To: design team
Subject: kick-off, agricultural spray drone

Farm dealers ask us for a battery-powered multirotor that sprays pesticide or liquid fertiliser on small, steep and wet fields where a tractor cannot go. The users are spraying contractors and growers who work alone from a van. We plan 3,000 a year.

What it must do:
- Carry 10 litres (10 kg) and spray at least 2 L/min at 3.5 bar over a swath of at least 3 m, from 2 m above the crop. Users keep their flat-fan tips, which have the standard 15 mm flange.
- Fly satellite-guided routes and give the pilot a forward view.
- Run on the pack that dealers already stock: 12 cells, 44.4 V, 16 Ah, 4.3 kg, 210 x 130 x 100 mm. One charge must empty a full tank, allow 3 minutes more in the air, and leave 20 % in the pack.
- Give a total thrust of at least twice its full weight, for gusts.

Limits:
- Take-off mass 25 kg, the limit of most users' licences.
- 14 kg with tank empty and battery out, so that one person can load it.
- Ready to fly, no more than 2.3 m across. Packed, no more than 950 x 950 mm and 650 mm high, to go through the van's door and under its shelf.
- One person gets it ready, and packs it again, without tools.
- It stands with a full tank on ground that slopes 15 degrees.

Conditions: spray mist, fertiliser salts, dust, a hose-down every evening, 0 to 40 °C. Landings are on rough ground, and arms and propellers will get broken. A user must be able to change either with hand tools.

Processes and suppliers are open.

**Design reasoning**

**The load the rotors see**

The aircraft is budgeted at 12.4 kg without its battery. With 4.3 kg of pack and 10 kg of liquid it weighs 26.7 kg, or 262 N. That is over the 25 kg limit, so I carry the conflict to the check and size everything for 262 N.

**Design decisions**

1. **Six rotors, 600 mm across.**
   - Each drive gives 102 N at 6,500 rpm and 2.8 N m, which is 1.9 kW from a 2.2 kW motor. Six give 612 N, 2.3 times the weight. A loaded hover takes 44 N from each.
   - Four such drives give 408 N, only 1.6 times the weight.
   - Eight, with the same 103 mm between discs, would span 2.44 m. Squeezed into 2.3 m they would still add two arms and drives to an overweight machine.
   - The rotor axes stand on a radius of 703.5 mm, so the span is 2,007 mm.

2. **The arms fold down.**
   - The hinge is 327 mm from the centre and the rotor's axis 376.5 mm beyond it.
   - Folded sideways by 90 degrees, the drives would reach over 1,000 mm across. Turned further, to 120 degrees, each arm would lie across the next hinge, 327 mm away. Folded up, they would stand above 840 mm.
   - Hanging, they fit in 834 mm, and the drive's lamp clears the ground by 446 − 376.5 − 45.5 = 24 mm.

3. **The propellers fold too.** Hanging drives are about 400 mm apart, so rigid 600 mm propellers would cross when level and strike the ground when upright. Each blade swings on an 8 mm pin, and foam holders keep the tips on the arm.

4. **Thrust locks against a wall, not a latch.**
   - The fold carries 102 N × 0.3765 m = 38 N m. The knuckle butts on a wall above the arm's axis, and the pivot lies 24 mm below it. Over about 36.5 mm that is a couple of 1.05 kN.
   - The pivot is an M6 bolt in brass bushes 9 mm across. Full thrust would bend an M5 to an estimated 400 MPa, of the 450 it bears, which is too close for a part that can drop the aircraft. The M6's plain shank sees 400 × (5/6)³ = 231 MPa. But its thread starts inside the knuckle, on a core of only 4.8 mm, which by the same rule sees 400 × (5/4.8)³ = 452 MPa, more than it bears, even before notch, preload and repeated thrust. Before release it must give way to a longer M6, cut to length, whose plain shank reaches into the far bush. Its head and nut stand on the flat sides of the lugs, which are too narrow for a recess round them.
   - A cross pin with 0.1 mm of play at that lever would let the rotor droop by 1 mm. Instead, a threaded sleeve closes over both halves and wedges on a cone. It seats with 4 mm of travel left, which takes up 0.8 mm on the diameter as the plastic wears.
   - Raising an arm takes about 12 N at the motor: 3 N m of weight and 1.4 N m from the friction washers, over 0.3765 m.

5. **Metal inside, carbon outside.**
   - Where the inner arm leaves the body it carries 102 × 0.5395 = 55 N m. An eight-sided 6061-T6 extrusion, 34 mm across flats with 1.8 mm walls, sees about 55,000 / (π × 16² × 1.8) = 38 MPa. Its flats stop it from turning and take screws.
   - The outer arm is a 30 x 27 mm carbon tube. It sees 31.9 N m where it leaves the knuckle, and 31,900 / 912 = 35 MPa.

6. **One moulded body holds all six roots.** It is PA6-GF30, 328 x 320 mm, with ribs round a central well. Each socket holds 96 mm of arm, and two M3 screws from opposite faces draw the arm onto the seats that thrust loads. Stacked plates would need separate clamps for every arm. At 3,000 a year one mould replaces them.

7. **Direct drive, with the controller in its foot.**
   - The motor turns on two 10 x 22 x 6 mm sealed bearings. The bell's skirt runs 0.5 mm above a rim, and this narrow gap keeps most spray out.
   - The controller is potted in a finned die-cast base, which also clamps the tube.
   - A blade pulls about 2.3 kN at full speed. Across its eye that is 2,300 / ((26 − 14) × 9) = 21 MPa on average. The peak at the bush has yet to be worked out against the fatigue strength of warm, wet nylon, and the blade spin-tested.

8. **The tank hangs between the legs, with the battery on top.** Both heavy loads then lie near the centre line. The tank is rotationally moulded HDPE with 3 mm walls and holds 11.3 litres to the brim. About 12 a working day suits that process, and it forms the battery recess and the bolt passages in one hollow piece. The threaded necks are moulded separately and spin-welded on.

9. **Four nozzles under the front and side drives.**
   - They stand 352 and 704 mm either side of the centre line, with their fans across the line of flight.
   - An 015 tip passes 0.64 L/min at 3.5 bar, so four give 2.6 L/min. The bought pump gives 5 L/min at 3.5 bar, which is 29 W of hydraulic work from a 60 W unit.
   - The rods would strike skids and ground as the arms fold, so each hangs on a silicone root that bends 18 to 29 degrees.

10. **A wide, low stance.** The legs are 20 x 1.5 mm aluminium tube, leaning 20 degrees to skids 518 mm apart and 506 mm long. The walls are too thin to tap, so joints are bolted through or clamped.

11. **Heavy current stays short.**
    - A full hover draws 87 A. It runs from the plug on a rear leg through AWG6 leads to a distribution board in the well, then through AWG12 wires inside each arm.
    - Twice the thrust needs about 87 × 2^1.5 = 246 A. The path bears 300 A for seconds and 180 A steadily.
    - Two rubber bungs hold the wires, with slack between them for the fold. The 8 mm hoses loop outside, beside the hinges.
    - The satellite antenna stands on a mast on one side arm, and the camera sits on the nose.
   - If the radio is lost, the flight controller is to land the aircraft, or to keep it down if it stands. It stops the rotors once it has asked for the least thrust, and its barometer, gyroscopes and accelerometers have shown neither fall nor turn, for 3 s together. In the air these can't all hold: without thrust the aircraft falls. Once stopped, the rotors stay so until the pilot arms them again, even if the radio comes back. These settings aren't in the model yet.

**How the pieces are made**

- Injection moulded: body, hinge halves, sleeves, leg fittings and blades in PA6-GF30; canopy in PC-ABS; caps in PP. Pivot holes are drilled afterwards so that they are parallel. Large threads in bores are turned, which at this volume avoids unscrewing moulds.
- Die-cast A380: drive bases and clamp caps.
- Turned or milled 6061-T6: bells, stator carriers, hubs and bridges.
- Sawn and anodised: inner arms, legs, skids, braces and mast.
- Laser-cut 5052: battery plate, camera bracket and service cover.
- Compression-moulded rubber: root collars, lead grommets and rod roots.
- Bought: wound stators, magnet rings, bearings, carbon tubes, pump, flow meter, push-in fittings, nozzles and avionics.

**Order of assembly**

1. Fit inserts, camera, lamp and distribution board to the body.
2. Build each motor. Bond and rivet the knuckle to its tube, then add sleeve, base, controller and motor, and pot the controller.
3. Pin the knuckle to its housing, thread the wires through the inner arm, push the arm into the body and screw it.
4. Add leg sockets, legs and skids, then connect the battery's lead.
5. Build up the tank with necks, battery plate and pump, and bolt it under its clamps.
6. Fit the pump's lead, belly cover, hoses and rods, then avionics, antenna, canopy and propellers.

For service, a blade comes off with the two bridge screws. To change an arm, take off the canopy, lift the avionics plate and, for the two front and two rear arms, open the belly cover. Two root screws, two plugs and, on four arms, a hose then free it; one side arm also carries the antenna's mast.

**Check against the brief**

- 10 litres: met, 11.3 to the brim.
- 2 L/min at 3.5 bar: met by calculation, 2.6.
- Users' tips: met; the bayonet caps clamp the 15 mm flange.
- 3 m swath: to be tested, as downwash shapes it.
- Guided routes and forward view: equipment fitted; to be tested in flight.
- Battery fit: met for room. The pack fits the plate, with about 24 mm above it. The straps are 600 mm long: a loop round pack and plate takes 136 + 2 × 102 + 130 = 470 mm, which leaves 130 mm to close on.
- One charge: met by calculation. 10 L takes 3.9 minutes; with 3 more, 6.9 min × 87 A = 10 Ah, which leaves 38 %, or about 32 % if the aircraft comes to 13.8 kg empty. A pack at 0 °C gives less, which is to be tested.
- Thrust of twice the weight: met for seconds, 2.3 times, if the pack can give 300 A; the dealers must tell us its rating. Steadily it is about 1.6 times, as the controllers fall back to 30 A after 10 s.
- 25 kg at take-off: **missed** with a full tank, 26.7 kg. Users bound by the limit must fill only 8.3 litres. To carry 10, the aircraft must lose 1.7 kg, or 3.1 kg if it comes to 13.8 kg empty; I see no cheap way to that, so before release the buyer must say whether the 10 litres or the 25 kg gives way.
- 14 kg empty: to be weighed. The budget is 12.4 kg, but pieces and wires may come to about 13.8 kg, which would pass narrowly and take another 1.4 litres from a 25 kg take-off.
- 2.3 m open: met, 2,007 mm.
- Packed size: met, 834 x about 760 mm, and 574 mm high over the antenna.
- One person, no tools: met, but a hand must lift the two side rods over the skids, both ways.
- 15 degree slope: met. Even with all the mass at arm height and 40 mm forward, it tips at atan(210/470) = 24 degrees.
- Spray, hose-down, 0 to 40 °C and rough landings: to be tested.
- Field repair with hand tools: possible as described; to be tried.

Weak spots: a pivot bolt that breaks can drop the aircraft, and the present one is overloaded where its thread starts, so the longer one must replace it and be tested first. There is no stop button; the pilot disarms by radio and pulls the plug. If the radio fails after landing, that means reaching past turning blades, so the flight controller is then to stop the rotors by itself, which it must never do in the air. The stop must be tried without blades, and then a loss of radio in low flight over empty ground. The rotors have no fuses, because one that blew would drop the aircraft. Only the pack's own protection then cuts a short in an arm's wires; whether it trips before AWG12 burns stays open, and must be settled from the pack's data.

The model that follows has neither the longer pivot bolt nor the saving in weight that 10 litres within 25 kg would take. Its release waits for that bolt, for the buyer's word on the weight, for the pack's data, and for the tests of the bolt, the blades and the automatic stop.

design.py (build123d, millimetres) builds the pieces and their assembly, and ends with product, the parts list, where each made piece names the folder of its shop programs. Its other words: bodies: what moves as one, the first standing still; joins: how the copies of a body hold; joints: a tree, each at 0 in the pose drawn; stops: copies that meet at the end of a range; order: each copy with the way it comes from, and how far; show: about six seconds of the product at work; slings: cloth or cord fast to two bodies; carries: the load of its use; yearly: how many are made in a year; spec: the ratings, loads, sizes and flows of such a product; drives: what moves each axis; tools: tool points with their payload; balances: it walks, flies, swims or balances; harnesses: wires and cables with their ends, holds and runs, cut to length. Part 1 of 4:

FILE: design.py
"""Six-rotor crop sprayer, 10 litres, with its arms folded down and its blades stowed."""
import functools
import math

from build123d import *


# ---- Airframe ----
ARM_Z = 470  # arm axes above the floor
ARM_ANGLES = (0, 60, 120, 180, 240, 300)  # arms 1 to 6; the nose points to -y
SLANTED_ARMS = [a for a in ARM_ANGLES if a % 180]
SPRAY_ARMS = (1, 4, 5, 6)
ROTOR_R = 703.5
PIVOT_R, PIVOT_DROP, FOLD = 327, 24, 90
REACH = ROTOR_R - PIVOT_R
DRAFT = 0.6

# ---- Body and canopy (z = 0 on the arm axes) ----
FACE_R = 164  # the faces that the arms leave by
BODY_HALF = ((51, 160), (113, 124), (131, 56), (FACE_R, 31))
BODY_TOP, BODY_CHINE, BODY_BOTTOM = 24, -30, -42
BODY_WALL, RIB, FLOOR = 2.6, 2.4, 2.6
WELL_R = 64  # from the middle to the flats of the central well
RIB_RINGS = (90, 114, 138)
SOCKET_HALF = 21
ROOT_SCREWS = ((142, 1), (84, -1))  # radius, top or bottom face: each draws the arm onto the seat that thrust loads
ROOT_SEAT, ROOT_PLAY = 22, 0.3  # the play is on the faces that carry nothing
SHUT_OFF, SHUT_OFF_RUN = 3, 0.75  # the lean of the faces on which the mould shuts in a socket, and the length that this takes
CANOPY_WALL, FOAM_SHEET, GASKET_SHEET, GASKET = 2.2, 2.5, 2, 1.7  # closed-cell foam and rubber as cut, and both as squeezed
CANOPY_RIM = BODY_TOP + GASKET
CANOPY_SCREWS = ((154, 0), (75, 130), (-75, 130), (-154, 0), (-75, -130), (75, -130))
CANOPY_SEAT, CANOPY_POST = 38.6, 36
CANOPY_SLOT = (4.8, 3.6)  # each points to the middle, and takes up what the two mouldings shrink apart
# Each tier of the canopy: its heights at the middle, side, end and corner of a patch, and half its plan.
CANOPY_PATCH = (170, 170)
CANOPY_WINGS = (58, 36, 29, 22)
CANOPY_FLANK = ((82, 10, 28, 8), ((66, 175), (82, 132), (94, 88), (99, 48), (117, 33), (123, 0), (123, -60), (112, -122), (100, -175)))
CANOPY_SHOULDER = ((87, 15, 29, 10), ((46, 175), (60, 100), (66, 0), (115, -32), (117, -60), (106, -122), (94, -175)))
CANOPY_SPINE = ((90, 50, 32, 22), ((46, 175), (52, 110), (56, 40), (57, -30), (56, -100), (52, -175)))
CORNERS = ((1, 1), (-1, 1), (-1, -1), (1, -1))
DECK_HALF, DECK_T, DECK_Z = ((66, -38), (79, -18), (79, 18), (66, 38)), 2, 30  # avionics plate
DECK_SCREWS = [(72 * i, 11 * j) for i, j in CORNERS]
PDB_SIZE, PDB_T, PDB_Z, PDB_CORNER = (88, 140), 2, -38, 10  # distribution board
PDB_SCREWS = [(37 * i, 64 * j) for i, j in CORNERS]
PDB_TERMINALS, TERMINAL_D, TERMINAL_H, LUG_T = ((0, 12), (0, -12)), 16, 8, 1.2
PDB_SOCKET_R, PDB_AUX, PDB_PUMP = 32, (0, 52), (0, -52)
BELLY_HALF, BELLY_T, BELLY_DEPTH, BELLY_SEAL = ((28, -93), (68, -70), (68, 70), (28, 93)), 2.2, 14, 8
BELLY_SIDE_SCREWS, BELLY_END_SCREWS = [(56 * i, 46.5 * j) for i, j in CORNERS], [(0, 79), (0, -79)]
BELLY_SCREWS, BELLY_DRAINS = BELLY_SIDE_SCREWS + BELLY_END_SCREWS, [(42 * i, 16 * j) for i, j in CORNERS]
TUNNELS, TUNNEL_H, GROMMET_X, LEAD_DROP, MAIN_LEADS = (14, 9), 11, 62.9, 5.5, (7, -7)  # half widths for main lead and spray lead
SHEET_T = 1.52
CAMERA_SHELF, CAMERA_SCREW_X, CAMERA_SCREW_OUT, NOSE_SCREW_Z = -3, 24, 15, -15
NOSE_CABLE, ANTENNA_CABLE = (0, 12), (20, -14)  # holes in the nose and in the left flank
LAMP_Z = 12
SERVICE_SIZE, SERVICE_Z, SERVICE_PAD = (62, 34), 4, 1
SERVICE_PORT, USB_PORT = (-8, 11.5), (-2, 11.5)  # a spare cable way under the cover, and the service socket in the left flank
SERVICE_SCREWS = [(27 * i, SERVICE_Z + 12.5 * j) for i, j in CORNERS]
RECESS_SPAN, RECESS_TOP, RECESS_DEPTH = (-16, 8), -25, 6  # low on the right flank

# ---- Arms (x outward from the pivot, z = 0 on the arm's axis, arm open) ----
ARM_FLATS, ARM_CHAMFER, ARM_WALL, ARM_LAND = 34, 8, 1.8, 3.5
ARM_FROM, ARM_TO = 68, 319
HINGE_FROM, BLOCK_HALF, BLOCK_TOP, LUG_IN, LUG_OUT = -63, 7, 22.5, 11.5, 22
BLOCK_SCREWS = [(0, 15.5 * s, BLOCK_TOP - 1) for s in (1, -1)]
HINGE_SCREWS, HINGE_SEAT, HINGE_UNDER = (-52, -22), 21.5, 20.5
BARREL_D, BARREL_END, BARREL_EDGE = 40, 50, -11.2  # it is closed but for the slit that the knuckle swings through
SLIT_W, SLIT_DRAFT, SLIT_PLAY = 31.8, 0.5, 0.15
LOCK_THREAD, LOCK_PITCH, LOCK_FROM, LOCK_TURNS = 43, 6, 14, 3
KNUCKLE_D, KNUCKLE_END, KNUCKLE_WAIST = 34, 64, -5.8
TUBE_D, TUBE_FROM = 30, 11
BUTT_X, BUTT_Z = 4, 8  # the open knuckle butts on a wall above this height: thrust is a couple of 1.05 kN between wall and pivot
KNUCKLE_RIVET, CAP_RIVET, RIVET_D, RIVET_L, RIVET_SEAT = 37, -62, 4, 10, 17.4  # one at each end of the tube stands the rotor upright
BRAKE_D, BRAKE_T, BRAKE_ROOM = 10, 1.5, 1.2  # friction washers on the pivot, 1.4 N m
CONE_FROM, CONE_SLOPE = 40, 0.1  # a self-locking taper on barrel and knuckle
SLEEVE_L, SLEEVE_HOME = 60, BLOCK_HALF + 4  # the cone seats with 4 left to take up, which is 0.8 on its diameter
SLEEVE_AT = (134, 228, 228, 134, 80, 134)
HOLDER_AT = (120, 122, 122, 122, 140, 112)
HOLDER_T, CLIP_W = 12, 8
CLIP_AT = SLEEVE_AT[0] + SLEEVE_L
ARM_EYE, LEG_EYE, LEG_EYES, CLIP_EAR = 39, 20, (160, 200), 6.5
CLIP_TURNS = (0, 0, -8, 8)  # the front arms carry their loops on the outer side
SADDLE_AT, SADDLE_DROP, SADDLE_TURNS = 242, 7, {4: -56, 5: -46, 6: 50}  # under the inner arms, they lead the hoses past the hinges
BUSH_D, PIVOT_HOLE, PIVOT_SEAT, PIVOT_STOCK = 9, 6.1, LUG_OUT, 0.6  # the holes for the M6 pivot and its bushes are cored small and drilled parallel
BUSH_L = PIVOT_SEAT - LUG_IN  # the bushes line the whole lugs, and carry the bolt close beside the knuckle
MAST_X, MAST_D, MAST_TOP = -210, 14, 86

# ---- Drives (origin where the rotor's axis meets the tube's) ----
BASE_D, BASE_TOP, BASE_FLOOR, BASE_BOTTOM, FIN_TIP = 72, 6, -12.5, -15, -20
CRADLE_FROM, TUBE_END, NOSE_END, CLAMP_GAP = -88, -41, 42, 0.4
FIN_PITCH = 5.5
BUNG_T, BUNG_BORE = 8, 9.6  # split bungs grip the wires on both sides of the fold
ARM_BUNG_R, BUNG_AT = ARM_TO - 34, REACH - 52
POTTING_TOP, DRAIN_X = -5, -38.5  # the tub is potted up to the sill of its wire way
CLAMP_SCREWS = [(x, 20.5 * s) for x in (-83, -75.5) for s in (1, -1)]
CARRIER_SCREWS = [(21 * i, 21 * j) for i, j in CORNERS]
ESC_D, ESC_Z, ESC_T, ESC_NOTCH = 62, -11.5, 1.6, 11
ESC_SCREWS, ROD_SCREWS = ((0, 26), (0, -26)), ((0, 16), (0, -16))
CARRIER_UNDER, SPIGOT_D, CARRIER_TOP, TOWER_D, TOWER_TOP = 5, 65.7, 9.5, 27, 29
BEARING = (10, 22, 6)  # 6900
BEARING_GRIP, SHAFT_GRIP, BELL_GRIP = 0.01, 0.004, 0.03  # seats M7 and k5, and the shaft's press in the bell
BELL_D, BELL_BORE, BELL_FROM, BELL_TOP = 69.4, 67.8, 12, 37
BELL_HUB_D, BELL_ROOM_D, BELL_CEILING = 19, 64, 32.5
BELL_CHAMFER, SEAM_Z, SEAM_W, SEAM_DEPTH = 1, 33, 0.5, 0.3
CARRIER_D, RIM_BORE, RIM_TOP, SHOULDER_D = 71, 66, BELL_FROM - 0.5, 30  # the rim shuts the motor against spray; its heat goes down the tower into the finned base
STATOR_D, STATOR_FROM, STATOR_H = 62, 14.5, 15
YOKE_BORE = 65  # the magnets' seat
PILOT_D, PILOT_H, SHIM = 13, 1.5, 1
HUB_SCREWS = [(11.5 * i, 8 * j) for i, j in CORNERS]
BELL_TAPS = [*HUB_SCREWS, (14, 0), (0, 14), (-14, 0), (0, -14)]
HUB_T, HUB_W, BRIDGE_T, BRIDGE_SCREW, POST_D = 5, 18, 6.5, 12, 7
BLADE_PIVOT, BLADE_EYE, BLADE_ROOT, BLADE_NECK, BLADE_STOW = 29, 26, 9, 5.6, 92
PIN_D, PIN_L, PIN_HOLE, PIN_BLIND, EYE_BUSH = 8, 20, 8.02, 5, 14
BLADE_WASHER, SPRING_ROOM, SPRING_FREE = 0.5, 0.65, 0.9
BLADE_Z = BELL_TOP + HUB_T + BLADE_WASHER + BLADE_ROOT / 2
BRIDGE_Z = BLADE_Z + BLADE_ROOT / 2 + SPRING_ROOM
# Blade stations: distance from the pivot, leading edge, trailing edge, angle, thickness.
BLADE = ((6, 11.2, -11.2, 0, 5.2), (15, 15.5, -16, 4, 5.7), (26, 19.5, -20.5, 12, 5.4), (40, 23, -26, 18.5, 4.6), (62, 23, -25.5, 19.5, 4.2), (100, 21, -23, 15.6, 3.8),
         (150, 18, -20, 11.4, 3.2), (200, 14.5, -16, 8.9, 2.7), (240, 11.5, -12.5, 7.6, 2.2), (260, 8.5, -10, 7, 1.9), (271, 3, -6, 6.8, 1.6))
ROOT_END, BRANCH_Z, BRANCH_RISE, BRANCH_L = -52, -70, 25, 14
ROD_D, ROD_FROM, ROD_TO, ROD_THREAD = 12, -80, -220, 8
ROD_BEND, ROD_SAG, ROD_SWAY = -48, {1: 11, 4: 4, 5: 7, 6: 12}, {1: 0, 4: 0, 5: 50, 6: 0}  # how far a folded arm's rod sags on its root, and which way from plumb
ROD_BARB, ROD_BUSH_L = ROOT_END + 10, 3.8
VALVE_Z, NOZZLE_TIP, NOZZLE_TURNS = ROD_TO - 18, ROD_TO - 58, (165, 180, 30, 115)
TIP_SEAT = ((5, 3), (5, 6), (7.5, 6), (7.5, 8))  # a spray tip's neck and its standard 15 mm flange

# ---- Landing gear ----
TRACK, SKID_L, SKID_Z, LEG_D, LEG_WALL = 518, 506, 18, 20, 1.5
LEG_Y, LEG_LEAN = 64, 20
LEG_FROM, LEG_TO = 13, 428  # along the leg, from the skid's axis
CLAMP_AT, LEG_CLIP_AT, BRACE_AT, BRACKET_AT, LEG_PIN_AT = 252, 300, 338, 374, 408
TEE_HALF, TEE_NECK, FITTING_D = 17, 42, 26
SKID_SLEEVE_L, SKID_SLEEVE_WALL, CROSS_HOLE = 168, 8.5, 3.2
FOOT_X = TRACK / 2 - (ARM_Z + BODY_BOTTOM - SKID_Z) * math.tan(math.radians(LEG_LEAN))
FOOT_SCREWS = ((-30, -18), (-30, 18), (-4, -18), (-4, 18))
FOOT_T = 3.5

# ---- Tank (in place) ----
TANK_WALL = 3
PLATE_Z, PLATE_T = 288, 2.28
LEDGE_TOP, TANK_BELT, LEDGE_UNDER = 234, 223, 206
TANK_BOLTS = [(149 * i, LEG_Y * j) for i, j in CORNERS]
PLATE_HALF = ((86, -116), (86, 84), (36, 84), (20, 130))
PLATE_SCREW_Y, PLATE_SINK, KNOB_Y = -108, 6.8, 110
STRAP_ROWS, STRAP_SLOTS, STRAP_W = (-82, -16, 50), (68, 77), 20
PUMP_Y, PUMP_DROP, PUMP_PORT = 195, 34, (30, 146)  # from the outlet
PUMP_INLET, PUMP_OUTLET, PUMP_FOOT, PUMP_WASHER = 10.5, 6.5, 4, 1.6
PUMP_SCREWS = [(33 * i, PUMP_Y + 22 * j) for i, j in CORNERS]
TEE_AT = (34, 42)
RADAR_NUTS = [(32 * i, 14 * j) for i, j in CORNERS]
NUT_D, NUT_L, NUT_GRIP = 7, 11, 0.08  # knurled inserts, pressed hot into blind pockets, as the tank's mould can hold none
# Each side hose: how far it runs straight from the tee, its further corners, and the middle of its wye. The right wye hangs by its leg; the left lies under the tank.
SIDE_HOSES, HOSE_BEND = ((62, (155, -120, 83), (162, -102, 134)), (104, (-102, -88, 153))), 32
COLLET_L, HOSE_IN, BIG_HOSE_IN = 3.5, 15, 20  # with the collet, 8 and 12 mm hoses enter a push-in fitting by 18.5 and 23.5
FILLER_AT, FILLER_LEAN = (0, -232, 298), 6
NECK_D, NECK_PITCH, NECK_H, NECK_ROOT = 108, 5, 28, 2.5  # thread
NECK_HOLE, NECK_MOUTH, NECK_THREAD, RING_TOP, RING_PLAY = 103.1, 86, 15, 8.75, 0.25
OUTLET_HOLE, OUTLET_MOUTH, OUTLET_PITCH, OUTLET_THREAD = 34, 24, 4, 8
RIDGE, RIDGE_LAND, GROOVE_LAND, RIDGE_PLAY = 0.4, 0.14, 0.2, 0.2  # closure threads: height, crest and root as shares of the pitch, and their play
SPACER_D = 9
CAP_D, CAP_FROM, CAP_CEILING, CAP_TOP = 116, 11, 29.7, 33
TETHER_PIN, TETHER_W = (-65, 6), 13
OUTLET_AT, OUTLET_D, OUTLET_H = (0, -120, 140), 38, 18
FILLER = Plane(Pos(FILLER_AT) * Rot(FILLER_LEAN, 0, 0))
OUTLET = Plane(Pos(OUTLET_AT) * Rot(FILLER_LEAN, 0, 0))
# Facets of the right half, each by three points of its plane.
TANK_HULL = (
    ((0, 0, 306), (100, 0, 306), (0, 100, 306)),
    ((124, 0, 306), (124, 100, 306), (167, 0, 225)),
    ((122, -137, 306), (167, -102, 225), (148, -166, 232)),
    ((122, -137, 312), (148, -166, 232), (100, -219, 232)),
    ((122, -137, 306), (70, -158, 306), (70, -215, 272)),
    ((0, -156, 306), (50, -156, 306), (0, -215, 272)),
    ((165, 0, 225), (165, 100, 225), (162, 0, 200)),
    ((165, 0, 204), (165, -100, 202), (70, 0, 182)),
    ((165, -102, 210), (148, -166, 226), (125, -130, 180)),
    ((148, -166, 226), (100, -219, 226), (70, -150, 172)),
    ((0, -232, 300), (50, -232, 300), (0, -232, 200)),
    ((0, -232, 222), (50, -232, 222), (0, -160, 167)),
    ((0, -170, 174), (50, -170, 174), (0, 110, 198)),
    ((0, 122, 288), (50, 122, 288), (0, 142, 222)),
    ((124, 82, 306), (95, 122, 292), (167, 100, 225)),
    ((0, 142, 220), (50, 142, 220), (0, 124, 192)),
    ((165, 100, 215), (118, 142, 218), (125, 105, 185)))
TANK_KEEL = (
    tuple(FILLER.from_local_coords(p) for p in ((0, 0), (50, 0), (0, -50))),
    ((0, -150, 302), (50, -150, 302), FILLER.from_local_coords((0, 61))),
    ((0, -150, 302), (50, -150, 302), (0, 110, 230)),
    ((69, -232, 298), (69, -132, 298), (78, -232, 232)),
    ((0, -300, 291), (50, -300, 291), (0, -302, 275)),
    ((70, -258, 296), (30, -301, 291), (62, -300, 274)),
    ((0, -302, 277), (50, -302, 277), (0, -272, 230)),
    ((62, -300, 274), (54, -272, 230), (78, -232, 232)),
    ((0, -272, 230), (50, -272, 230), (0, -148, 139)),
    ((78, -232, 232), (78, -132, 232), (58, -232, 140)),
    tuple(OUTLET.from_local_coords(p) for p in ((0, 0), (50, 0), (0, 200))),
    ((0, 112, 172), (50, 112, 172), (0, 126, 215)))
TANK_WAIST = (  # the recess in each flank
    ((100, 0, 254), (200, 0, 250), (100, 30, 254)),
    ((126, 0, 254), (126, 30, 254), (114, 0, 306)),
    *(((120, 20 * s, 254), (160, 32 * s, 254), (120, 36 * s, 306)) for s in (1, -1)),
    ((200, 0, 254), (200, 30, 254), (200, 0, 330)),
    ((120, 0, 330), (200, 0, 330), (200, -30, 330)))


# ================= Features =================
X, Y, Z = Vector(1, 0, 0), Vector(0, 1, 0), Vector(0, 0, 1)
CUT = Mode.SUBTRACT


def polar(r, angle, z=0):
    return Vector(r * math.cos(math.radians(angle)), r * math.sin(math.radians(angle)), z)


def outline(points, radius=0):
    """A face through corners (x, y) or (x, y, radius)."""
    corners, ends = [Vector(p[0], p[1]) for p in points], []
    for k, (c, p) in enumerate(zip(corners, points)):
        r = p[2] if len(p) > 2 else radius
        a, b = (corners[k - 1] - c).normalized(), (corners[(k + 1) % len(corners)] - c).normalized()
        half = math.radians(a.get_angle(b)) / 2
        ends.append((c + a * (r / math.tan(half)), c + (a + b).normalized() * (r / math.sin(half) - r), c + b * (r / math.tan(half))) if r else (c,))
    edges = []
    for last, this in zip(ends[-1:] + ends, ends):
        if (last[-1] - this[0]).length > 1e-6:
            edges.append(Edge.make_line(last[-1], this[0]))
        if len(this) > 1:
            edges.append(Edge.make_three_point_arc(*this))
    face = Face(Wire(edges))
    return face if face.normal_at().Z > 0 else -face


def both_sides(half):
    """Corners of the right half, followed by their mirror images."""
    return [*half, *((-p[0], *p[1:]) for p in reversed(half) if p[0])]


def oblong(x0, x1, y0, y1, radius=0):
    return outline(((x0, y0), (x1, y0), (x1, y1), (x0, y1)), radius)


def disc(d, x=0, y=0):
    return Face(Wire.make_circle(d / 2, Plane((x, y, 0))))


def inset(points, by):
    """The corners of an outline whose sides have moved inward."""
    turn = math.copysign(1, sum(a[0] * b[1] - a[1] * b[0] for a, b in zip(points, [*points[1:], points[0]])))
    corners, moved = [Vector(p[0], p[1]) for p in points], []
    for k, c in enumerate(corners):
        a, b = (Z.cross(v).normalized() * turn for v in (c - corners[k - 1], corners[(k + 1) % len(corners)] - c))
        moved.append(tuple(c + (a + b) * (by / (1 + a.dot(b))))[:2])
    return moved


def prism(plane, face, depth, draft=0):
    """An extrusion whose walls lean in by the draft, or out if that is negative."""
    way = plane.z_dir * math.copysign(1, depth)
    solid = Solid.extrude(plane * face, way * abs(depth))
    if draft:
        walls = [f for f in solid.faces() if abs(f.normal_at().dot(way)) < 0.01]
        solid = solid.draft(walls, Plane(plane.origin, z_dir=way), draft)
    return solid


def rod(at, along, d, length, draft=0):
    plane = Plane(Vector(at), z_dir=Vector(along))
    if draft:
        return Solid.make_cone(d / 2, d / 2 - length * math.tan(math.radians(draft)), length, plane)
    return Solid.make_cylinder(d / 2, length, plane)


def spun(points, at=(0, 0, 0), along=Z):
    """A body of revolution through corners (radius, height)."""
    return Plane(Vector(at), z_dir=Vector(along)) * Solid.revolve(Plane.XZ * outline(points), 360, Axis.Z)


def pad(plane, face, depth, draft=0, both=False, mode=Mode.ADD):
    solid = prism(plane, face, depth, draft)
    add(solid.fuse(prism(plane, face, -depth, draft)) if both else solid, mode=mode)


def pocket(plane, face, depth, draft=0, both=False):
    pad(plane, face, depth, draft, both, CUT)


def boss(places, along, d, length, draft=0, mode=Mode.ADD):
    add([rod(at, along, d, length, draft) for at in places], mode=mode)


def bore(places, along, d, depth, draft=0):
    boss(places, along, d, depth, draft, CUT)


def drilled(places, along, d, depth):
    """Blind holes that end in the drill's point."""
    add([spun(((0, 0), (d / 2, 0), (d / 2, depth), (0, depth + 0.3 * d)), at, along) for at in places], mode=CUT)


def turned(points, at=(0, 0, 0), along=Z, mode=Mode.ADD):
    add(spun(points, at, along), mode=mode)


def cored(cores):
    """Takes out what side cores form; each is a solid and the way it is drawn."""
    for core, _ in cores:
        add(core, mode=CUT)


def level(z):
    return Plane.XY.offset(z)


def across(x):
    """The plane at x, with y to the right and z up."""
    return Plane.YZ.offset(x)


def side(y):
    """The plane at y, with x to the right and z up; depths run toward -y."""
    return Plane.XZ.offset(-y)


def fluted(d, count, depth, land=0.5):
    """A round outline with flutes; land is the share of the pitch that the ridges take at half the flutes' depth."""
    step, flank = 360 / count, 0.14
    turns = ((0, 0), (land - flank, 0), (land, depth), (1 - flank, depth))
    return outline([tuple(polar(d / 2 - less, (k + t - (land - flank) / 2) * step))[:2] for k in range(count) for t, less in turns])


def octagon(grow=0):
    """The inner arm's section, or one that stands so much outside it."""
    a, b = ARM_FLATS / 2, ARM_FLATS / 2 - ARM_CHAMFER
    return inset(both_sides(((b, -a), (a, -b), (a, b), (b, a))), -grow)


def hexagon(flats_r):
    return [tuple(polar(flats_r / math.cos(math.radians(30)), a + 30))[:2] for a in ARM_ANGLES]


# ================= Body and canopy =================
BODY_PLAN = both_sides([*((x, -y) for x, y in BODY_HALF), *reversed(BODY_HALF)])


def vault(heights, lower):
    """All that lies under a doubly curved patch."""
    middle, flank, end, corner = (h - lower for h in heights)
    bulge = lambda edge, mid: (edge, 2 * mid - edge, edge)
    rows = [bulge(a, b) for a, b in zip(bulge(corner, end), bulge(flank, middle))]
    patch = Face.make_bezier_surface([[(i * CANOPY_PATCH[0], j * CANOPY_PATCH[1], z) for j, z in zip((-1, 0, 1), row)] for i, row in zip((-1, 0, 1), rows)])
    return Solid.extrude(patch, (0, 0, -120))


def vault_height(heights, x, y):
    middle, flank, end, corner = heights
    u, v = (x / CANOPY_PATCH[0]) ** 2, (y / CANOPY_PATCH[1]) ** 2
    return (middle * (1 - u) + flank * u) * (1 - v) + (end * (1 - u) + corner * u) * v


def tier(heights, plan, wall, ruled):
    """A raised panel of the canopy: its vault between flanks that fall at 55 degrees."""
    run, sections = math.tan(math.radians(35)), []
    for x, y in plan:
        at = lambda z: x - 4 - wall * math.hypot(1, run) + (vault_height(heights, x, y) - z) * run
        top = vault_height(heights, 0, y) + 8
        sections.append(Wire.make_polygon([(-at(5), y, 5), (at(5), y, 5), (at(top), y, top), (-at(top), y, top)]))
    return (Solid.make_loft(sections, ruled) & vault(heights, wall * 1.08)).solid()


@functools.cache
def canopy_skin(wall):
    with BuildPart() as skin:
        add(vault(CANOPY_WINGS, wall * 1.03))
        add(tier(*CANOPY_FLANK, wall, True))
        add(tier(*CANOPY_SHOULDER, wall, True))
        add(tier(*CANOPY_SPINE, wall, False))
        pad(level(CANOPY_RIM - bool(wall)), outline(inset(BODY_PLAN, wall - 0.5), 8 - wall), 70, 3, mode=Mode.INTERSECT)
    return skin.part


def make_canopy():
    seats = [(x, y, CANOPY_POST) for x, y in CANOPY_SCREWS]
    with BuildPart() as canopy:
        add(canopy_skin(0))
        add(canopy_skin(CANOPY_WALL), mode=CUT)
        for x, y, z in seats:
            add(rod((x, y, z), Z, 10.5, 12, -1) & canopy_skin(CANOPY_WALL / 2))
        bore([(x, y, CANOPY_SEAT) for x, y in CANOPY_SCREWS], Z, 7, 12, -2)
        with BuildSketch(level(CANOPY_POST)):
            for x, y in CANOPY_SCREWS:
                with Locations((x, y)):
                    SlotOverall(*CANOPY_SLOT, rotation=math.degrees(math.atan2(y, x)))
        extrude(amount=12, mode=CUT)
        bore(seats, -Z, 9.2, 2, -5)
    return canopy.part


def make_canopy_gasket():
    with BuildPart() as gasket:
        with BuildSketch():
            add(outline(inset(BODY_PLAN, 0.3), 7))
            add(outline(inset(BODY_PLAN, 4.3), 4), mode=CUT)
        extrude(amount=FOAM_SHEET)  # self-adhesive
    return gasket.part


def body_wall(a, b, lean=0):
    """The outside of the wall between two corners of the plan: x along it, y up, z outward."""
    a, b = Vector(a), Vector(b)
    return Plane(Plane((a + b) / 2, x_dir=b - a, z_dir=(b - a).cross(Z)).location * Rot(-lean, 0, 0))


NOSE_LOW, NOSE_HIGH = (body_wall(BODY_PLAN[-1], BODY_PLAN[0], lean) for lean in (-DRAFT, DRAFT))
TAIL = body_wall(BODY_PLAN[7], BODY_PLAN[8], DRAFT)
RIGHT_FLANK = body_wall(BODY_PLAN[1], BODY_PLAN[2]).offset(SERVICE_PAD)  # the flat seat of the service cover
RIGHT_WING = body_wall(BODY_PLAN[2], BODY_PLAN[3])
LEFT_FLANK, LEFT_HIGH = (body_wall(BODY_PLAN[-3], BODY_PLAN[-2], lean) for lean in (-DRAFT, DRAFT))


def service_outline():
    x, z = SERVICE_SIZE[0] / 2, SERVICE_SIZE[1] / 2
    return oblong(-x, x, SERVICE_Z - z, SERVICE_Z + z, 4)


def flank_recess(wall):
    """Opens outward and downward through the chine; with a wall, what stands behind it."""
    plan = oblong(RECESS_SPAN[0] - wall, RECESS_SPAN[1] + wall, -RECESS_DEPTH - wall, 9, 1.5 + wall)
    return RIGHT_WING * prism(side(RECESS_TOP + wall), plan, RECESS_TOP + wall - BODY_BOTTOM, -2)


def body_skin(wall):
    lean = math.tan(math.radians(DRAFT))
    rows = ((BODY_BOTTOM + wall, 9 + wall * 0.5), (BODY_CHINE + wall * 0.3, wall - BODY_CHINE * lean), (0, wall), (BODY_TOP + wall, wall + BODY_TOP * lean))
    return Solid.make_loft([level(z) * outline(inset(BODY_PLAN, by), 6).outer_wire() for z, by in rows], True)


def blunted(cell):
    """Rounds a cell's acute corners, where the steel would run out to an edge."""
    def angle(corner):
        a, b = (edge.center() - Vector(corner) for edge in cell.edges() if corner in edge.vertices())
        return a.get_angle(b) if min(a.length, b.length) > 3 else 180
    acute = [corner for corner in cell.vertices() if 40 < angle(corner) < 70]
    return cell.fillet_2d(1.2, acute) if acute else cell


def body_cells():
    """The rooms between the ribs, as they are at the parting plane"""
    at = lambda angle, r, t: polar(r, angle) + polar(t, angle + 90)
    ribs = []
    for a in ARM_ANGLES:
        ends = a in (60, 240)
        ribs += [(at(a, WELL_R, t), at(a, 180, t)) for t in (SOCKET_HALF, -SOCKET_HALF)]
        ribs += [(at(a, r + shift, -SOCKET_HALF), at(a, r + shift, SOCKET_HALF)) for r in RIB_RINGS for shift in ((-1.8, 0, 1.8) if a % 180 else (0,))]
        chords = [(at(a, r, SOCKET_HALF), at(a + 60, r, -SOCKET_HALF)) for r in (RIB_RINGS if ends else RIB_RINGS[:2])]
        ribs += [*chords, (polar(WELL_R, a + 30), (chords[-1][0] + chords[-1][1]) / 2 if ends else polar(180, a + 30))]
    with BuildSketch(mode=Mode.PRIVATE) as cells:
        add(outline(inset(BODY_PLAN, BODY_WALL + 0.3)))
        add(outline(hexagon(WELL_R + RIB)), mode=CUT)
        for p, q in ribs:
            with Locations((p + q) / 2):
                Rectangle((q - p).length, RIB, rotation=math.degrees(math.atan2((q - p).Y, (q - p).X)), mode=CUT)
    return [blunted(cell) for cell in cells.sketch.faces()]


def cell_core(face, z0, z1, way):
    """The steel in one cell, which leaves upward (1) or downward (-1)."""
    core = Solid.extrude(level(z0) * face, Z * (z1 - z0))
    return core.draft([f for f in core.faces() if abs(f.normal_at().Z) < 0.01], Plane.XY, -way * DRAFT)


def arm_socket(depth):
    """The room for an inner arm, from x = 0 along +x: drafted walls with a straight guide rib on each flat."""
    half = ARM_FLATS / 2 + 0.05
    room = prism(across(0), outline(octagon(0.25)), depth, -DRAFT)
    return room.cut(*[Rot(a, 0, 0) * prism(across(-1), oblong(-1.4, 1.4, half, half + 3), depth + 2) for a in (0, 90, 180, 270)])


def body_cores():
    """Long slides form the side sockets, short ones the mouths of the other four and the service cover's seat."""
    core = (Pos(ARM_FROM, 0, 0) * arm_socket(FACE_R - ARM_FROM + 1)).fuse(prism(across(WELL_R - 2), outline(octagon(-ARM_WALL)), 7, -2), prism(across(FACE_R + 0.5), outline(octagon(2)), 90))
    cores = [(core, X), (Rot(0, 0, 180) * core, -X), (Solid.extrude(RIGHT_FLANK * service_outline(), X * 90), X)]
    for a in SLANTED_ARMS:
        out, skew = Y * math.copysign(1, 180 - a), 2.4 if a % 180 == 120 else -2.4
        mouth = Rot(0, 0, a) * (across(FACE_R - 4) * outline([(t + skew * (t * skew > 0), z) for t, z in octagon(ROOT_PLAY)]))
        steel = Solid.extrude(mouth, out * 70)
        cores.append((steel.draft([f for f in steel.faces() if abs(f.normal_at().dot(out)) < 0.01], Plane(out * 128, z_dir=out), -0.5), out))
    return cores


def socket_steel():
    """The slanted sockets are bands, floor and roof in turn, which the two halves form without a slide"""
    half, run, steel = ARM_FLATS / 2 + ROOT_PLAY, 50 * math.tan(math.radians(SHUT_OFF)), []
    for k, (r0, r1) in enumerate(zip((WELL_R - 4, *RIB_RINGS), (*RIB_RINGS, FACE_R + 4))):
        way, seat = -1 if k % 2 else 1, ARM_FLATS / 2 + ROOT_PLAY * (k in (1, 2))
        plan = oblong(max(r0 - SHUT_OFF_RUN, ARM_FROM - 0.2), min(r1 + SHUT_OFF_RUN, FACE_R - BODY_WALL - 0.6), -half, half)
        trough = outline(both_sides(((half - ARM_CHAMFER, -way * seat), (half + 2, -way * (seat - ARM_CHAMFER - 2)), (half + 2, way * 50))))
        wedge = outline(((r0 + run, -way * 50), (r1 - run, -way * 50), (r1 + run, way * 50), (r0 - run, way * 50)))
        band = cell_core(plan, -46, 46, way) & prism(across(r0 - 2), trough, r1 - r0 + 4) & prism(side(25), wedge, 50)
        if k == 0:  # the wires' way into the well
            notch = oblong(WELL_R - 2, ARM_FROM + 2, 2 - half, half - 2)
            band = band.fuse(cell_core(notch, 0, 46, 1), prism(level(0), notch, -9, SHUT_OFF))
        steel += [(Rot(0, 0, a) * band, Z * way) for a in SLANTED_ARMS]
    return steel


@functools.cache
def body_moulding():
    arms = [Rot(0, 0, a) for a in ARM_ANGLES]
    floor = prism(level(BODY_CHINE + 1), outline(inset(BODY_PLAN, BODY_WALL)), 70, -2).fuse(
        Solid.make_loft([level(z) * outline(inset(BODY_PLAN, by)).outer_wire() for z, by in ((BODY_BOTTOM + FLOOR, 10.3), (BODY_CHINE + 1, BODY_WALL))], True))
    cores = []
    for cell in body_cells():
        c = cell.center()
        if any(abs((c - polar(c.length, a)).length) < 5 for a in ARM_ANGLES):  # over and under a socket
            cores += [cell_core(cell, 10, BODY_TOP + 1, 1), cell_core(cell, BODY_BOTTOM - 1, -10, -1)]
        elif 5 < abs(c.X) < 45 and abs(c.Y) > 65:  # under the two equipment pads
            cores.append(cell_core(cell, BODY_BOTTOM - 1, BODY_TOP - FLOOR, -1))
        else:
            cores.append(cell_core(cell, BODY_BOTTOM, BODY_TOP + 1, 1) & floor)
    feet = [(i * (FOOT_X + x), j * LEG_Y + y, BODY_BOTTOM) for i, j in CORNERS for x, y in FOOT_SCREWS]
    with BuildPart() as body:
        add(body_skin(0))
        add(cores, mode=CUT)
        pocket(level(0), outline(hexagon(WELL_R), 4), 50, -DRAFT, both=True)
        add([arm * prism(across(WELL_R + 1), outline(inset(both_sides(((10, -20), (20.6, -9.4), (20.6, 9.4), (10, 20))), 0)), FACE_R - WELL_R - 2.5, -DRAFT) for arm in arms])
        # Bosses: arm screws, canopy, avionics plate, distribution board, belly cover, leg sockets
        for r, way in ROOT_SCREWS:
            boss([polar(r, a, way * ROOT_SEAT) for a in ARM_ANGLES], Z * -way, 9, 4, -2)
        boss([(x, y, CANOPY_POST) for x, y in CANOPY_SCREWS], -Z, 8, CANOPY_POST - 18, -1)
        boss([(x, y, DECK_Z) for x, y in DECK_SCREWS], -Z, 8, DECK_Z - 14, -1)
        boss([(x, y, BODY_BOTTOM) for x, y in PDB_SCREWS], Z, 6.4, 24, -1)
        boss([(x, y, BODY_BOTTOM) for x, y in BELLY_END_SCREWS], Z, 5.8, BODY_TOP - BODY_BOTTOM - 1, -0.5)
        boss([(x, y, BODY_BOTTOM + 1) for x, y in BELLY_SIDE_SCREWS], Z, 6.8, 11, 1)
        boss([(x, y, z + 1) for x, y, z in feet], Z, 8.6, 8, 1)
        # The service cover's seat, with ribs behind its screws, and the recess beside it
        pad(RIGHT_FLANK, service_outline(), -SERVICE_PAD - 1)
        for x in {x for x, _ in SERVICE_SCREWS}:
            add(rod(RIGHT_FLANK.from_local_coords((x, BODY_TOP - 3, -4.9)), -Z, 5.2, 57, -DRAFT) & body_skin(1))
        add(flank_recess(BODY_WALL) & body_skin(1))
        add(flank_recess(0), mode=CUT)
        # Teeth on the chine at nose and tail
        for way in (1, -1):
            add([prism(level(BODY_CHINE + 0.5), oblong(x - 1.5, x + 1.5, way * 150, way * 159.4), -11, 2).cut(floor) for x in range(-36, 37, 9)])
        add([steel for steel, _ in socket_steel()], mode=CUT)
        add([steel for steel, _ in body_cores()], mode=CUT)
        pocket(level(PDB_Z + PDB_T), oblong(-PDB_SIZE[0] / 2 - 1, PDB_SIZE[0] / 2 + 1, -PDB_SIZE[1] / 2 - 1, PDB_SIZE[1] / 2 + 1, PDB_CORNER + 1), -8, -2)
        for r, way in ROOT_SCREWS:
            bore([polar(r, a, way * ROOT_SEAT) for a in ARM_ANGLES], Z * -way, 3.4, 6)
            bore([polar(r, a, way * ROOT_SEAT) for a in ARM_ANGLES], Z * way, 6, 3, -2)
        bore([(x, y, CANOPY_POST) for x, y in CANOPY_SCREWS], -Z, 4, 12)
        bore([(x, y, DECK_Z) for x, y in DECK_SCREWS], -Z, 4, 9)
        bore(feet, Z, 4, 7)
        bore([(x, y, PDB_Z + PDB_T) for x, y in PDB_SCREWS], Z, 2.4, 10)
        bore([(x, y, BODY_BOTTOM) for x, y in BELLY_SCREWS], Z, 2.4, 10)
    return body.part


# Holes that are drilled through the walls: wall, place on it, diameter, depth
WALL_DRILL, RIB_DRILL = 6, 8
WALL_HOLES = [*((NOSE_LOW, (s * CAMERA_SCREW_X, NOSE_SCREW_Z), 3.4, WALL_DRILL) for s in (1, -1)), (NOSE_HIGH, NOSE_CABLE, 10, WALL_DRILL), (TAIL, (0, LAMP_Z), 10, WALL_DRILL),
              (LEFT_FLANK, ANTENNA_CABLE, 10, WALL_DRILL), *((RIGHT_FLANK, at, 1.8, RIB_DRILL) for at in SERVICE_SCREWS), (RIGHT_FLANK, SERVICE_PORT, 12, WALL_DRILL),
              (LEFT_HIGH, USB_PORT, 12, WALL_DRILL)]


def make_body():
    with BuildPart() as body:
        add(body_moulding())
        for wall, at, d, depth in WALL_HOLES:
            drilled([wall.from_local_coords((*at, 1))], -wall.z_dir, d, depth + 1)
    return body.part


def belly_rooms():
    """The trough under the terminals, and the tunnels for the main lead and the pump's cable."""
    return [prism(level(0), oblong(-64.8, 64.8, -21.8, 21.8, 3), BELLY_T - BELLY_DEPTH, 8), *(prism(level(0), oblong(50 * s, 99 * s, -w, w), -TUNNEL_H, 4) for s, w in zip((1, -1), TUNNELS))]


def make_belly_cover():
    """Closes the well, and the rib cells that open into it, from below. It stands on six pads, which set the gaskets' squeeze; a rib parts the terminals, and the trough drains"""
    with BuildPart() as cover:
        pad(level(-GASKET), outline(both_sides(BELLY_HALF), 7), -BELLY_T, 2)
        pad(level(-GASKET - 0.5), oblong(-66.8, 66.8, -23.8, 23.8, 5), GASKET + 0.5 - BELLY_DEPTH, 8)
        fillet(cover.edges().group_by(Axis.Z)[0], 2.5)
        add(belly_rooms(), mode=CUT)
        pad(level(BELLY_T - BELLY_DEPTH), oblong(-14, 30, -1, 1), BELLY_DEPTH, 1)
        boss(BELLY_SCREWS, -Z, 7, GASKET, -5)
        bore(BELLY_SCREWS, -Z, 3.4, GASKET + BELLY_T)
        bore(BELLY_DRAINS, -Z, 2.5, BELLY_DEPTH)
    return cover.part


def make_belly_gasket():
    """Runs from one lead's grommet to the other's; self-adhesive"""
    plan = both_sides(BELLY_HALF)
    with BuildPart() as gasket:
        with BuildSketch():
            add(outline(plan, 7))
            add(outline(inset(plan, BELLY_SEAL), 4), mode=CUT)
            add([oblong(0, 99 * s, -99, half) for s, half in zip((1, -1), TUNNELS)], mode=CUT)
            add([oblong(0, GROMMET_X * s, 0, half + 3) for s, half in zip((1, -1), TUNNELS)], mode=CUT)
        extrude(amount=FOAM_SHEET)
    return gasket.part


def lead_cores(d, places):
    return [(rod((x, -LEAD_DROP, -4), Z, d, 50), Z) for x in places]


def lead_grommet(half, d, places):
    """Goes on its leads before their ends are made; the belly cover squeezes it, and its flanges take a pull. z runs outward"""
    with BuildPart() as grommet:
        for z, thick in ((-4, 4), (5.2, 1.6)):
            pad(level(z), oblong(-half - 3, half + 3, -TUNNEL_H - 0.7, 0.8, 0.5), thick)
        pad(level(0), outline(both_sides(((half - 0.4, -TUNNEL_H - 0.4), (half + 0.4, 0.4))), 0.5), 5.5)
        cored(lead_cores(d, places))
    return grommet.part


MAIN_GRIP, SPRAY_GRIP = (7, MAIN_LEADS), (4.8, [0])


def make_main_lead_grommet():
    return lead_grommet(TUNNELS[0], *MAIN_GRIP)


def make_spray_lead_grommet():
    return lead_grommet(TUNNELS[1], *SPRAY_GRIP)


def make_avionics_plate():
    with BuildPart() as plate:
        with BuildSketch():
            add(outline(both_sides(DECK_HALF), 6))
            with Locations(*DECK_SCREWS):
                Circle(3.4 / 2, mode=CUT)
        extrude(amount=DECK_T)
    return plate.part


def make_distribution_board():
    with BuildPart() as board:
        with BuildSketch():
            RectangleRounded(*PDB_SIZE, PDB_CORNER)
            with Locations(*PDB_SCREWS):
                Circle(3.2 / 2, mode=CUT)
            with Locations(*PDB_TERMINALS):
                Circle(6.4 / 2, mode=CUT)
        extrude(amount=PDB_T)
    return board.part


def make_service_cover():
    with BuildPart() as cover:
        with BuildSketch():
            add(service_outline())
            with Locations(*SERVICE_SCREWS):
                Circle(2.5 / 2, mode=CUT)
        extrude(amount=SHEET_T)
    return cover.part


BRACKET_W, BRACKET_DOWN, BRACKET_OUT, BRACKET_R = 70, -22, 22, 2


def make_camera_bracket():
    """An angle on the nose: y up, z forward"""
    under = CAMERA_SHELF - SHEET_T
    section = ((BRACKET_DOWN, 0), (CAMERA_SHELF, 0, BRACKET_R + SHEET_T), (CAMERA_SHELF, BRACKET_OUT), (under, BRACKET_OUT), (under, SHEET_T, BRACKET_R), (BRACKET_DOWN, SHEET_T))
    with BuildPart() as bracket:
        pad(across(-BRACKET_W / 2), outline(section), BRACKET_W)
        bore([(s * CAMERA_SCREW_X, NOSE_SCREW_Z, 0) for s in (1, -1)], Z, 3.4, SHEET_T)
        bore([(s * CAMERA_SCREW_X, under, CAMERA_SCREW_OUT) for s in (1, -1)], Y, 3.4, SHEET_T)
    return bracket.part


def make_tail_lens():
    rim = both_sides(((11, -9), (17, 4), (14, 9)))
    with BuildPart() as lens:
        pad(level(0), outline(rim, 3), 7, 10)
        fillet(lens.edges().group_by(Axis.Z)[-1], 1.2)
        pocket(level(0), outline(inset(rim, 1.8), 1.5), 5.2, 10)
    return lens.part


# ================= Arms =================
PIVOT = Vector(0, 0, -PIVOT_DROP)
FOUR_WAYS = (Z, Y, -Z, -Y)
ARM_TAPS = [*((r, Z * way) for r, way in ROOT_SCREWS), *((PIVOT_R + x, way) for x in HINGE_SCREWS for way in FOUR_WAYS)]


def arm_hollow():
    """The extrusion's inside, with a land for the screws behind each flat"""
    wall, land, corner = ARM_FLATS / 2 - ARM_WALL, ARM_FLATS / 2 - ARM_LAND, octagon(-ARM_WALL)[2][1]
    flat = ((wall, -corner, 2.2), (wall, -5, 2), (land, -2, 2), (land, 2, 2), (wall, 5, 2), (wall, corner, 2.2))
    return outline([(*tuple(polar(x, a) + polar(y, a + 90))[:2], r) for a in (0, 90, 180, 270) for x, y, r in flat])


def make_inner_arm():
    with BuildPart() as arm:
        with BuildSketch(across(ARM_FROM)):
            add(outline(octagon(), 4))
            add(arm_hollow(), mode=CUT)
        extrude(amount=ARM_TO - ARM_FROM)
        add([rod(X * r + way * 12, way, 3, 6) for r, way in ARM_TAPS], mode=CUT)
    return arm.part


def make_arm_bung():
    """Closes the inner arm at the hinge, a finger's reach inside its end. It is put round the wires by its slit, which the fit shuts"""
    with BuildPart() as bung:
        with BuildSketch():
            add(arm_hollow())
            offset(amount=0.3)
            Circle(BUNG_BORE / 2 - 0.3, mode=CUT)
            add(oblong(-0.2, 0.2, 0, ARM_FLATS), mode=CUT)
        extrude(amount=BUNG_T)
    return bung.part


def make_root_collar():
    """Keeps spray off the socket's mouth; z runs along the arm."""
    with BuildPart() as collar:
        pad(level(0), fluted(55, 44, 1), 12, 1)
        turned(((0, 12), (25.8, 12), (24.5, 14), (0, 14)))
        pad(level(14), outline(octagon(2.2), 6), 4, 5)
        pocket(level(0), outline(octagon(-0.25), 4), 18)
        add(rod((0, 0, 0), Z, 48.5, 10.5, 1).cut(prism(level(0), outline(octagon(2.2), 6), 11, -1)), mode=CUT)
    return collar.part


def thread_ridges(start, sweep):
    """The lock thread's ridges over a part of the round, from start degrees above +y."""
    root, crest = BARREL_D / 2 - 0.5, LOCK_THREAD / 2 - 0.1
    tooth = Plane.XZ * outline(((root, -1.9), (crest, -0.7), (crest, 0.7), (root, 1.9)))
    ridge = Solid.sweep(tooth, Wire([Edge.make_helix(LOCK_PITCH, LOCK_PITCH * sweep / 360, root)]), is_frenet=True)
    return [across(LOCK_FROM + LOCK_PITCH * (k + (start - 90) / 360)) * (Rot(0, 0, start) * ridge) for k in range(LOCK_TURNS)]


def cone(x):
    return BARREL_D / 2 - (x - CONE_FROM) * CONE_SLOPE


def barrel(start, seam):
    return Rot(seam, 0, 0) * (across(0) * spun(((0, start), (BARREL_D / 2, start), (BARREL_D / 2, CONE_FROM),
                                                (cone(BARREL_END - 1), BARREL_END - 1), (BARREL_D / 2 - 1.4, BARREL_END), (0, BARREL_END))))


def slit(x):
    """Half the width of the barrel's slit."""
    return SLIT_W / 2 + (x - BLOCK_HALF) * math.tan(math.radians(SLIT_DRAFT))


def knuckle_room():
    """The barrel's bore and the slit under it, widening toward its end."""
    def section(x, r):
        w, z = slit(x), -math.sqrt(r ** 2 - slit(x) ** 2)
        arch = Edge.make_three_point_arc((x, w, z), (x, 0, r), (x, -w, z))
        return Wire([arch, *Wire.make_polygon([(x, -w, z), (x, -w, 5 - r), (x, w, 5 - r), (x, w, z)], close=False).edges()])
    return Solid.make_loft([section(0.5, KNUCKLE_D / 2 + 0.15), section(BARREL_END + 1, KNUCKLE_D / 2 + 0.65)], True)


BLOCK_POCKETS = [*(oblong(x - 2.1, x + 2.1, y - 2.1, y + 2.1, 0.6) for x in (-3, 3) for y in (-9, -3, 3, 9)),
                 *(outline(((1.2 * i, 20.7 * j), (5.1 * i, 20.7 * j), (5.1 * i, 16.8 * j)), 0.6) for i, j in CORNERS)]

LUG_POCKETS = (((-16.5, -28.5), (-7.5, -28.5), (-6.5, -24.5), (-16.5, -24)), ((-16.5, -22.2), (-6.3, -22.7), (-5, -20), (-13.5, -14.5)), ((-11.5, -13.6), (-3.6, -18.8), (-1, -17.6), (-4, -11)))


def hinge_cores():
    end = ARM_TO - PIVOT_R
    socket = (Pos(end, 0, 0) * Rot(0, 0, 180) * arm_socket(56)).fuse(prism(across(HINGE_FROM), oblong(-23, 23, -23, 23), -40))
    butt = prism(across(0.5), oblong(-20, 20, BUTT_Z, 20), BUTT_X - 0.5, 1).cut(rod((0, 0, 5.5), X, 14, BUTT_X + 1, -1))  # notched for the wires
    behind = rod((0.5, 0, 0), -X, 30.4, 1 - end, -1)
    upper = prism(level(BUTT_Z), oblong(end - 1, 9, -20, 20), 20)
    socket = socket.fuse(behind & upper, *[rod((end - 1, 10.8 * s, 11.8), X, 4.6, 6, 2) for s in (1, -1)])
    inside = knuckle_room().cut(butt).fuse(rod((8, 0, 0), -X, 30.8, 8 - end, 1).cut(upper), rod((BARREL_END, 0, 0), X, 46, 40))
    holes = lambda way: [rod(X * x + way * 16, way, 3.4, 7) for x in HINGE_SCREWS]
    under = prism(level(-HINGE_UNDER), oblong(-28, 9, -LUG_IN, LUG_IN), -50, -DRAFT).fuse(  # between the lugs, and the wires' way round the pivot
        prism(level(-7), oblong(-6.8, 8, -LUG_IN + 0.3, LUG_IN - 0.3), -15, -DRAFT), prism(level(-HINGE_SEAT), oblong(-60, -26, -6, 6), -49), *holes(-Z))
    over = prism(level(BLOCK_TOP + 1), oblong(-14, 5.3, -22, 22), 40).fuse(
        prism(level(HINGE_SEAT), oblong(-60, -12, -6, 6), 44), *holes(Z), *[prism(level(BLOCK_TOP + 2), face, -5 - abs(face.center().Y) / 5, 1.5) for face in BLOCK_POCKETS],
        *[spun(((0, -8.5), (2, -8.5), (2, 0), (3.2, 0), (3.3, 3), (0, 3)), at) for at in BLOCK_SCREWS])
    return [(socket, -X), (inside, X), (under, -Z), (over, Z)]


def make_hinge_housing(machined=True):
    """The fixed half of the fold."""
    sleeve = lambda half: outline(both_sides(((0, -half - 0.4), (half, -half, 14), (half, half, 14), (0, half + 0.4))))
    cheek = outline(((-BLOCK_HALF, BLOCK_TOP, 1), (-BLOCK_HALF, -6, 6), (-19, -15, 4), (-19, -31, 4), (BLOCK_HALF, -31, 6.9), (BLOCK_HALF, BLOCK_TOP, 0.5)))
    with BuildPart() as housing:
        add(barrel(BLOCK_HALF - 2, -90))
        add(Rot(-90, 0, 0) * (across(0) * spun(((0, 5), (21.7, 5), (21.7, BLOCK_HALF + 0.1), (19.9, BLOCK_HALF + 0.2, 1.7), (19.8, 10), (0, 10)))))  # fillet at the barrel's root
        add(thread_ridges(-40, 260))
        pocket(side(30), outline(((0, -30), (0, BARREL_EDGE), (CONE_FROM, BARREL_EDGE, 10), (BARREL_END + 0.2, BARREL_EDGE + 2, 3), (BARREL_END + 0.2, 0), (60, 0), (60, -30))), 60)
        pad(across(HINGE_FROM), sleeve(20.6), -HINGE_FROM - 4)
        pad(across(HINGE_FROM), sleeve(21), 5)  # bead round the mouth
        pad(side(0), cheek, LUG_OUT, 1, both=True)
        for way in FOUR_WAYS:
            boss([X * x + way * HINGE_SEAT for x in HINGE_SCREWS], -way, 8.4, 3, -15)
        for way in (Y, -Y):
            boss([X * sum(HINGE_SCREWS) / 2 + way * (HINGE_SEAT + 0.5)], -way, 13, 3, -10)
            bore([X * sum(HINGE_SCREWS) / 2 + way * (HINGE_SEAT + 0.5)], -way, 10.5, 2.5, 5)
        cored(hinge_cores())
        for way in (1, -1):
            for corners, depth in zip(LUG_POCKETS, (7.8, 7.5, 7)):
                pocket(side(way * LUG_OUT), outline(corners, 0.7), way * depth, 2)
            for top, depth in ((-10.5, 4), (-13.5, 7)):
                pocket(side(way * LUG_OUT), oblong(0.8, 4.6, -17, top, 0.7), way * depth, 2)
            add([prism(side(way * LUG_OUT), oblong(x - 2.1, x + 2.1, *z, 0.7), way * 3.4, 2) for x in (-3, 3) for z in ((-8.7, -0.9), (0.9, 10.6))], mode=CUT)  # cored higher up
        for way in (Y, -Y):
            bore([X * x + way * HINGE_SEAT for x in HINGE_SCREWS], -way, 3.4, 6)
        for way in (Y, -Y):
            if machined:
                bore([PIVOT + way * PIVOT_SEAT], -way, BUSH_D, BUSH_L + 1)
            else:
                bore([PIVOT + way * PIVOT_SEAT], -way, BUSH_D - PIVOT_STOCK, BUSH_L + 1, 1)
    return housing.part


def knuckle_cores():
    """The wires pass between two gussets, and bend over a saddle when the arm hangs"""
    w, h, r, crest, saddle = LUG_IN - 4, 13.2, 7, 4.4, 11
    wires = prism(across(crest), oblong(-w, w, -h, h, r), TUBE_FROM + 1 - crest, -DRAFT)
    recess = rod((TUBE_FROM + 1, 0, 0), -X, 27.4, 4.2, DRAFT).cut(prism(level(3), oblong(0, 20, -15, 15), -20))
    bend = Solid.revolve(across(crest) * outline(both_sides(((w, -h, r), (w, 0)))), 90, Axis((crest, 0, -h - saddle), -Y))
    mouth = bend.fuse(prism(across(crest), outline(both_sides(((w, r - h), (w, h, r)))), -40))
    guides = [Rot(a + 30, 0, 0) * prism(across(0), oblong(-1.5, 1.5, TUBE_D / 2 + 0.04, TUBE_D), 2 * KNUCKLE_END) for a in ARM_ANGLES]  # straight ribs centre the tube in the drafted bore
    seat = rod((TUBE_FROM, 0, 0), X, TUBE_D + 0.1, KNUCKLE_END, -0.5).cut(*guides)
    rivet = (KNUCKLE_RIVET, 0, -RIVET_SEAT)
    return [(seat.fuse(wires, recess, rod((KNUCKLE_END, 0, 0), X, 38, 40)), X), (mouth, -X), (rod(rivet, -Z, 2 * RIVET_D + 0.6, 50, -2).fuse(rod(rivet, Z, RIVET_D + 0.1, 3)), -Z)]


def make_knuckle(machined=True):
    """The moving half of the fold, bonded and riveted over the outer arm."""
    start, butt = BLOCK_HALF + 0.4, BUTT_X + 25 * math.tan(math.radians(DRAFT))
    heel = HINGE_UNDER - PIVOT_DROP  # meets the housing when the arm hangs; good for a 70 N push on the motor
    tongue = outline(((-6.2, -27.5, 3), (heel, -30), (heel, -36, 0.5), (4, -36, 2), (8, -26, 5), (8, -19.4), (11, -16.5), (10.5, 5), (6, 5), (-6.2, -18, 6)))
    with BuildPart() as knuckle:
        add(barrel(start, 90))
        add(thread_ridges(205, 130))
        pocket(level(KNUCKLE_WAIST), oblong(0, 60, -30, 30), 30)
        add(Rot(90, 0, 0) * (across(0) * spun(((0, 1), (KNUCKLE_D / 2, 1), (KNUCKLE_D / 2, KNUCKLE_END - 0.8), (KNUCKLE_D / 2 - 0.8, KNUCKLE_END), (0, KNUCKLE_END)))))
        for s in (1, -1):
            pocket(side(25 * s), outline(((-1, -25), (start + 0.3, -25), (start + 0.3, KNUCKLE_WAIST), (butt, BUTT_Z - 1), (butt, 18), (-1, 18))), 25 * s, DRAFT)
            pocket(level(-25), outline((*((x, s * (slit(x) - SLIT_PLAY)) for x in (0, 70)), (70, 25 * s), (0, 25 * s))), 50)  # flats, which pass the barrel's slit
        pad(side(0), tongue, LUG_IN - 0.3, 1, both=True)
        cored(knuckle_cores())
        for s in (1, -1):
            bore([PIVOT], Y * s, PIVOT_HOLE - PIVOT_STOCK, LUG_IN, -DRAFT)
            pocket(side(s * LUG_IN), outline(((-1.2, -33.6), (1, -33.6), (2.7, -30.3), (-1.2, -30.3)), 0.8), s * 10, 1)
            pocket(side(s * LUG_IN), outline(((-2.6, -19.4), (3.4, -19.4), (9.6, -15.4), (1, -15.4)), 0.8), s * 9.7, 1)
            bore([PIVOT + Y * s * (LUG_IN - BRAKE_ROOM)], Y * s, BRAKE_D + 0.6, BRAKE_ROOM, -3)
        if machined:
            bore([PIVOT - Y * LUG_IN], Y, PIVOT_HOLE, 2 * LUG_IN)
    return knuckle.part


def make_outer_arm():
    """z runs outward, y up."""
    with BuildPart() as arm:
        add(tube(TUBE_D, 1.5, TUBE_FROM, REACH + TUBE_END))
        bore([Z * KNUCKLE_RIVET], -Y, RIVET_D + 0.1, TUBE_D)
        bore([Z * (REACH + CAP_RIVET)], Y, RIVET_D + 0.1, TUBE_D)
    return arm.part


def cut_thread(root, tip, depth, pitch, start, relief):
    """A flat-bottomed 60 degree groove in a bore, which passes +x at the height start and runs up into a relief."""
    flank, end = tip / 2 + depth * math.tan(math.radians(30)), sum(relief) / 2
    groove = Plane.XZ * outline(((root - depth, -flank), (root, -tip / 2), (root, tip / 2), (root - depth, flank)))
    one_turn = Solid.sweep(groove, Wire([Edge.make_helix(pitch, pitch, root - depth)]), is_frenet=True)
    for k in range(math.ceil((end - start) / pitch), 0, -1):
        add(Pos(0, 0, end - k * pitch) * Rot(0, 0, (end - start) / pitch * 360) * one_turn, mode=CUT)
    bore([Z * relief[0]], Z, 2 * root + 0.2, relief[1] - relief[0])


NUT_BORE, NUT_ROOT, NUT_TIP, NUT_RELIEF = 40.4, LOCK_THREAD + 0.2, 2, (19, 27)  # the sleeve's 60 degree flat-bottomed thread
NUT_START, NUT_CONE_END = LOCK_FROM - SLEEVE_HOME - 2.25 * LOCK_PITCH, 43


def make_lock_sleeve(machined=True):
    """Screws over barrel and knuckle; its cone, bored with the thread, draws the two together. z runs outward."""
    r, lip = NUT_BORE / 2, TUBE_D / 2 + 0.15
    seat = [(cone(SLEEVE_HOME + z) - (0 if machined else 0.3), z) for z in (NUT_RELIEF[1] - 1, NUT_CONE_END)]
    with BuildPart() as sleeve:
        pad(level(2), fluted(51.5, 30, 0.9, 0.62), 35, DRAFT)
        turned(((0, 0), (24.8, 0), (24.2, 38), (21.4, 48), (20.2, SLEEVE_L - 1), (19.2, SLEEVE_L), (0, SLEEVE_L)))
        turned(((0, 0), (r + 1.8, 0), (r + 0.25, 4), (r + 0.1, NUT_RELIEF[0]), *seat, (17.5, NUT_CONE_END), (17.25, SLEEVE_L - 3), (lip, SLEEVE_L - 3), (lip, SLEEVE_L), (0, SLEEVE_L)), mode=CUT)
        if machined:
            cut_thread(NUT_ROOT / 2, NUT_TIP, 2, LOCK_PITCH, NUT_START, NUT_RELIEF)
    return sleeve.part


def make_pivot_bush():
    """Knurled outside, and shut in between a friction washer and the bolt's head or nut."""
    with BuildPart() as bush:
        Cylinder(BUSH_D / 2 + 0.04, BUSH_L, align=(Align.CENTER, Align.CENTER, Align.MIN))
        chamfer(bush.edges().group_by(Axis.Z)[-1], 0.4)
        Hole(PIVOT_HOLE / 2)
    return bush.part
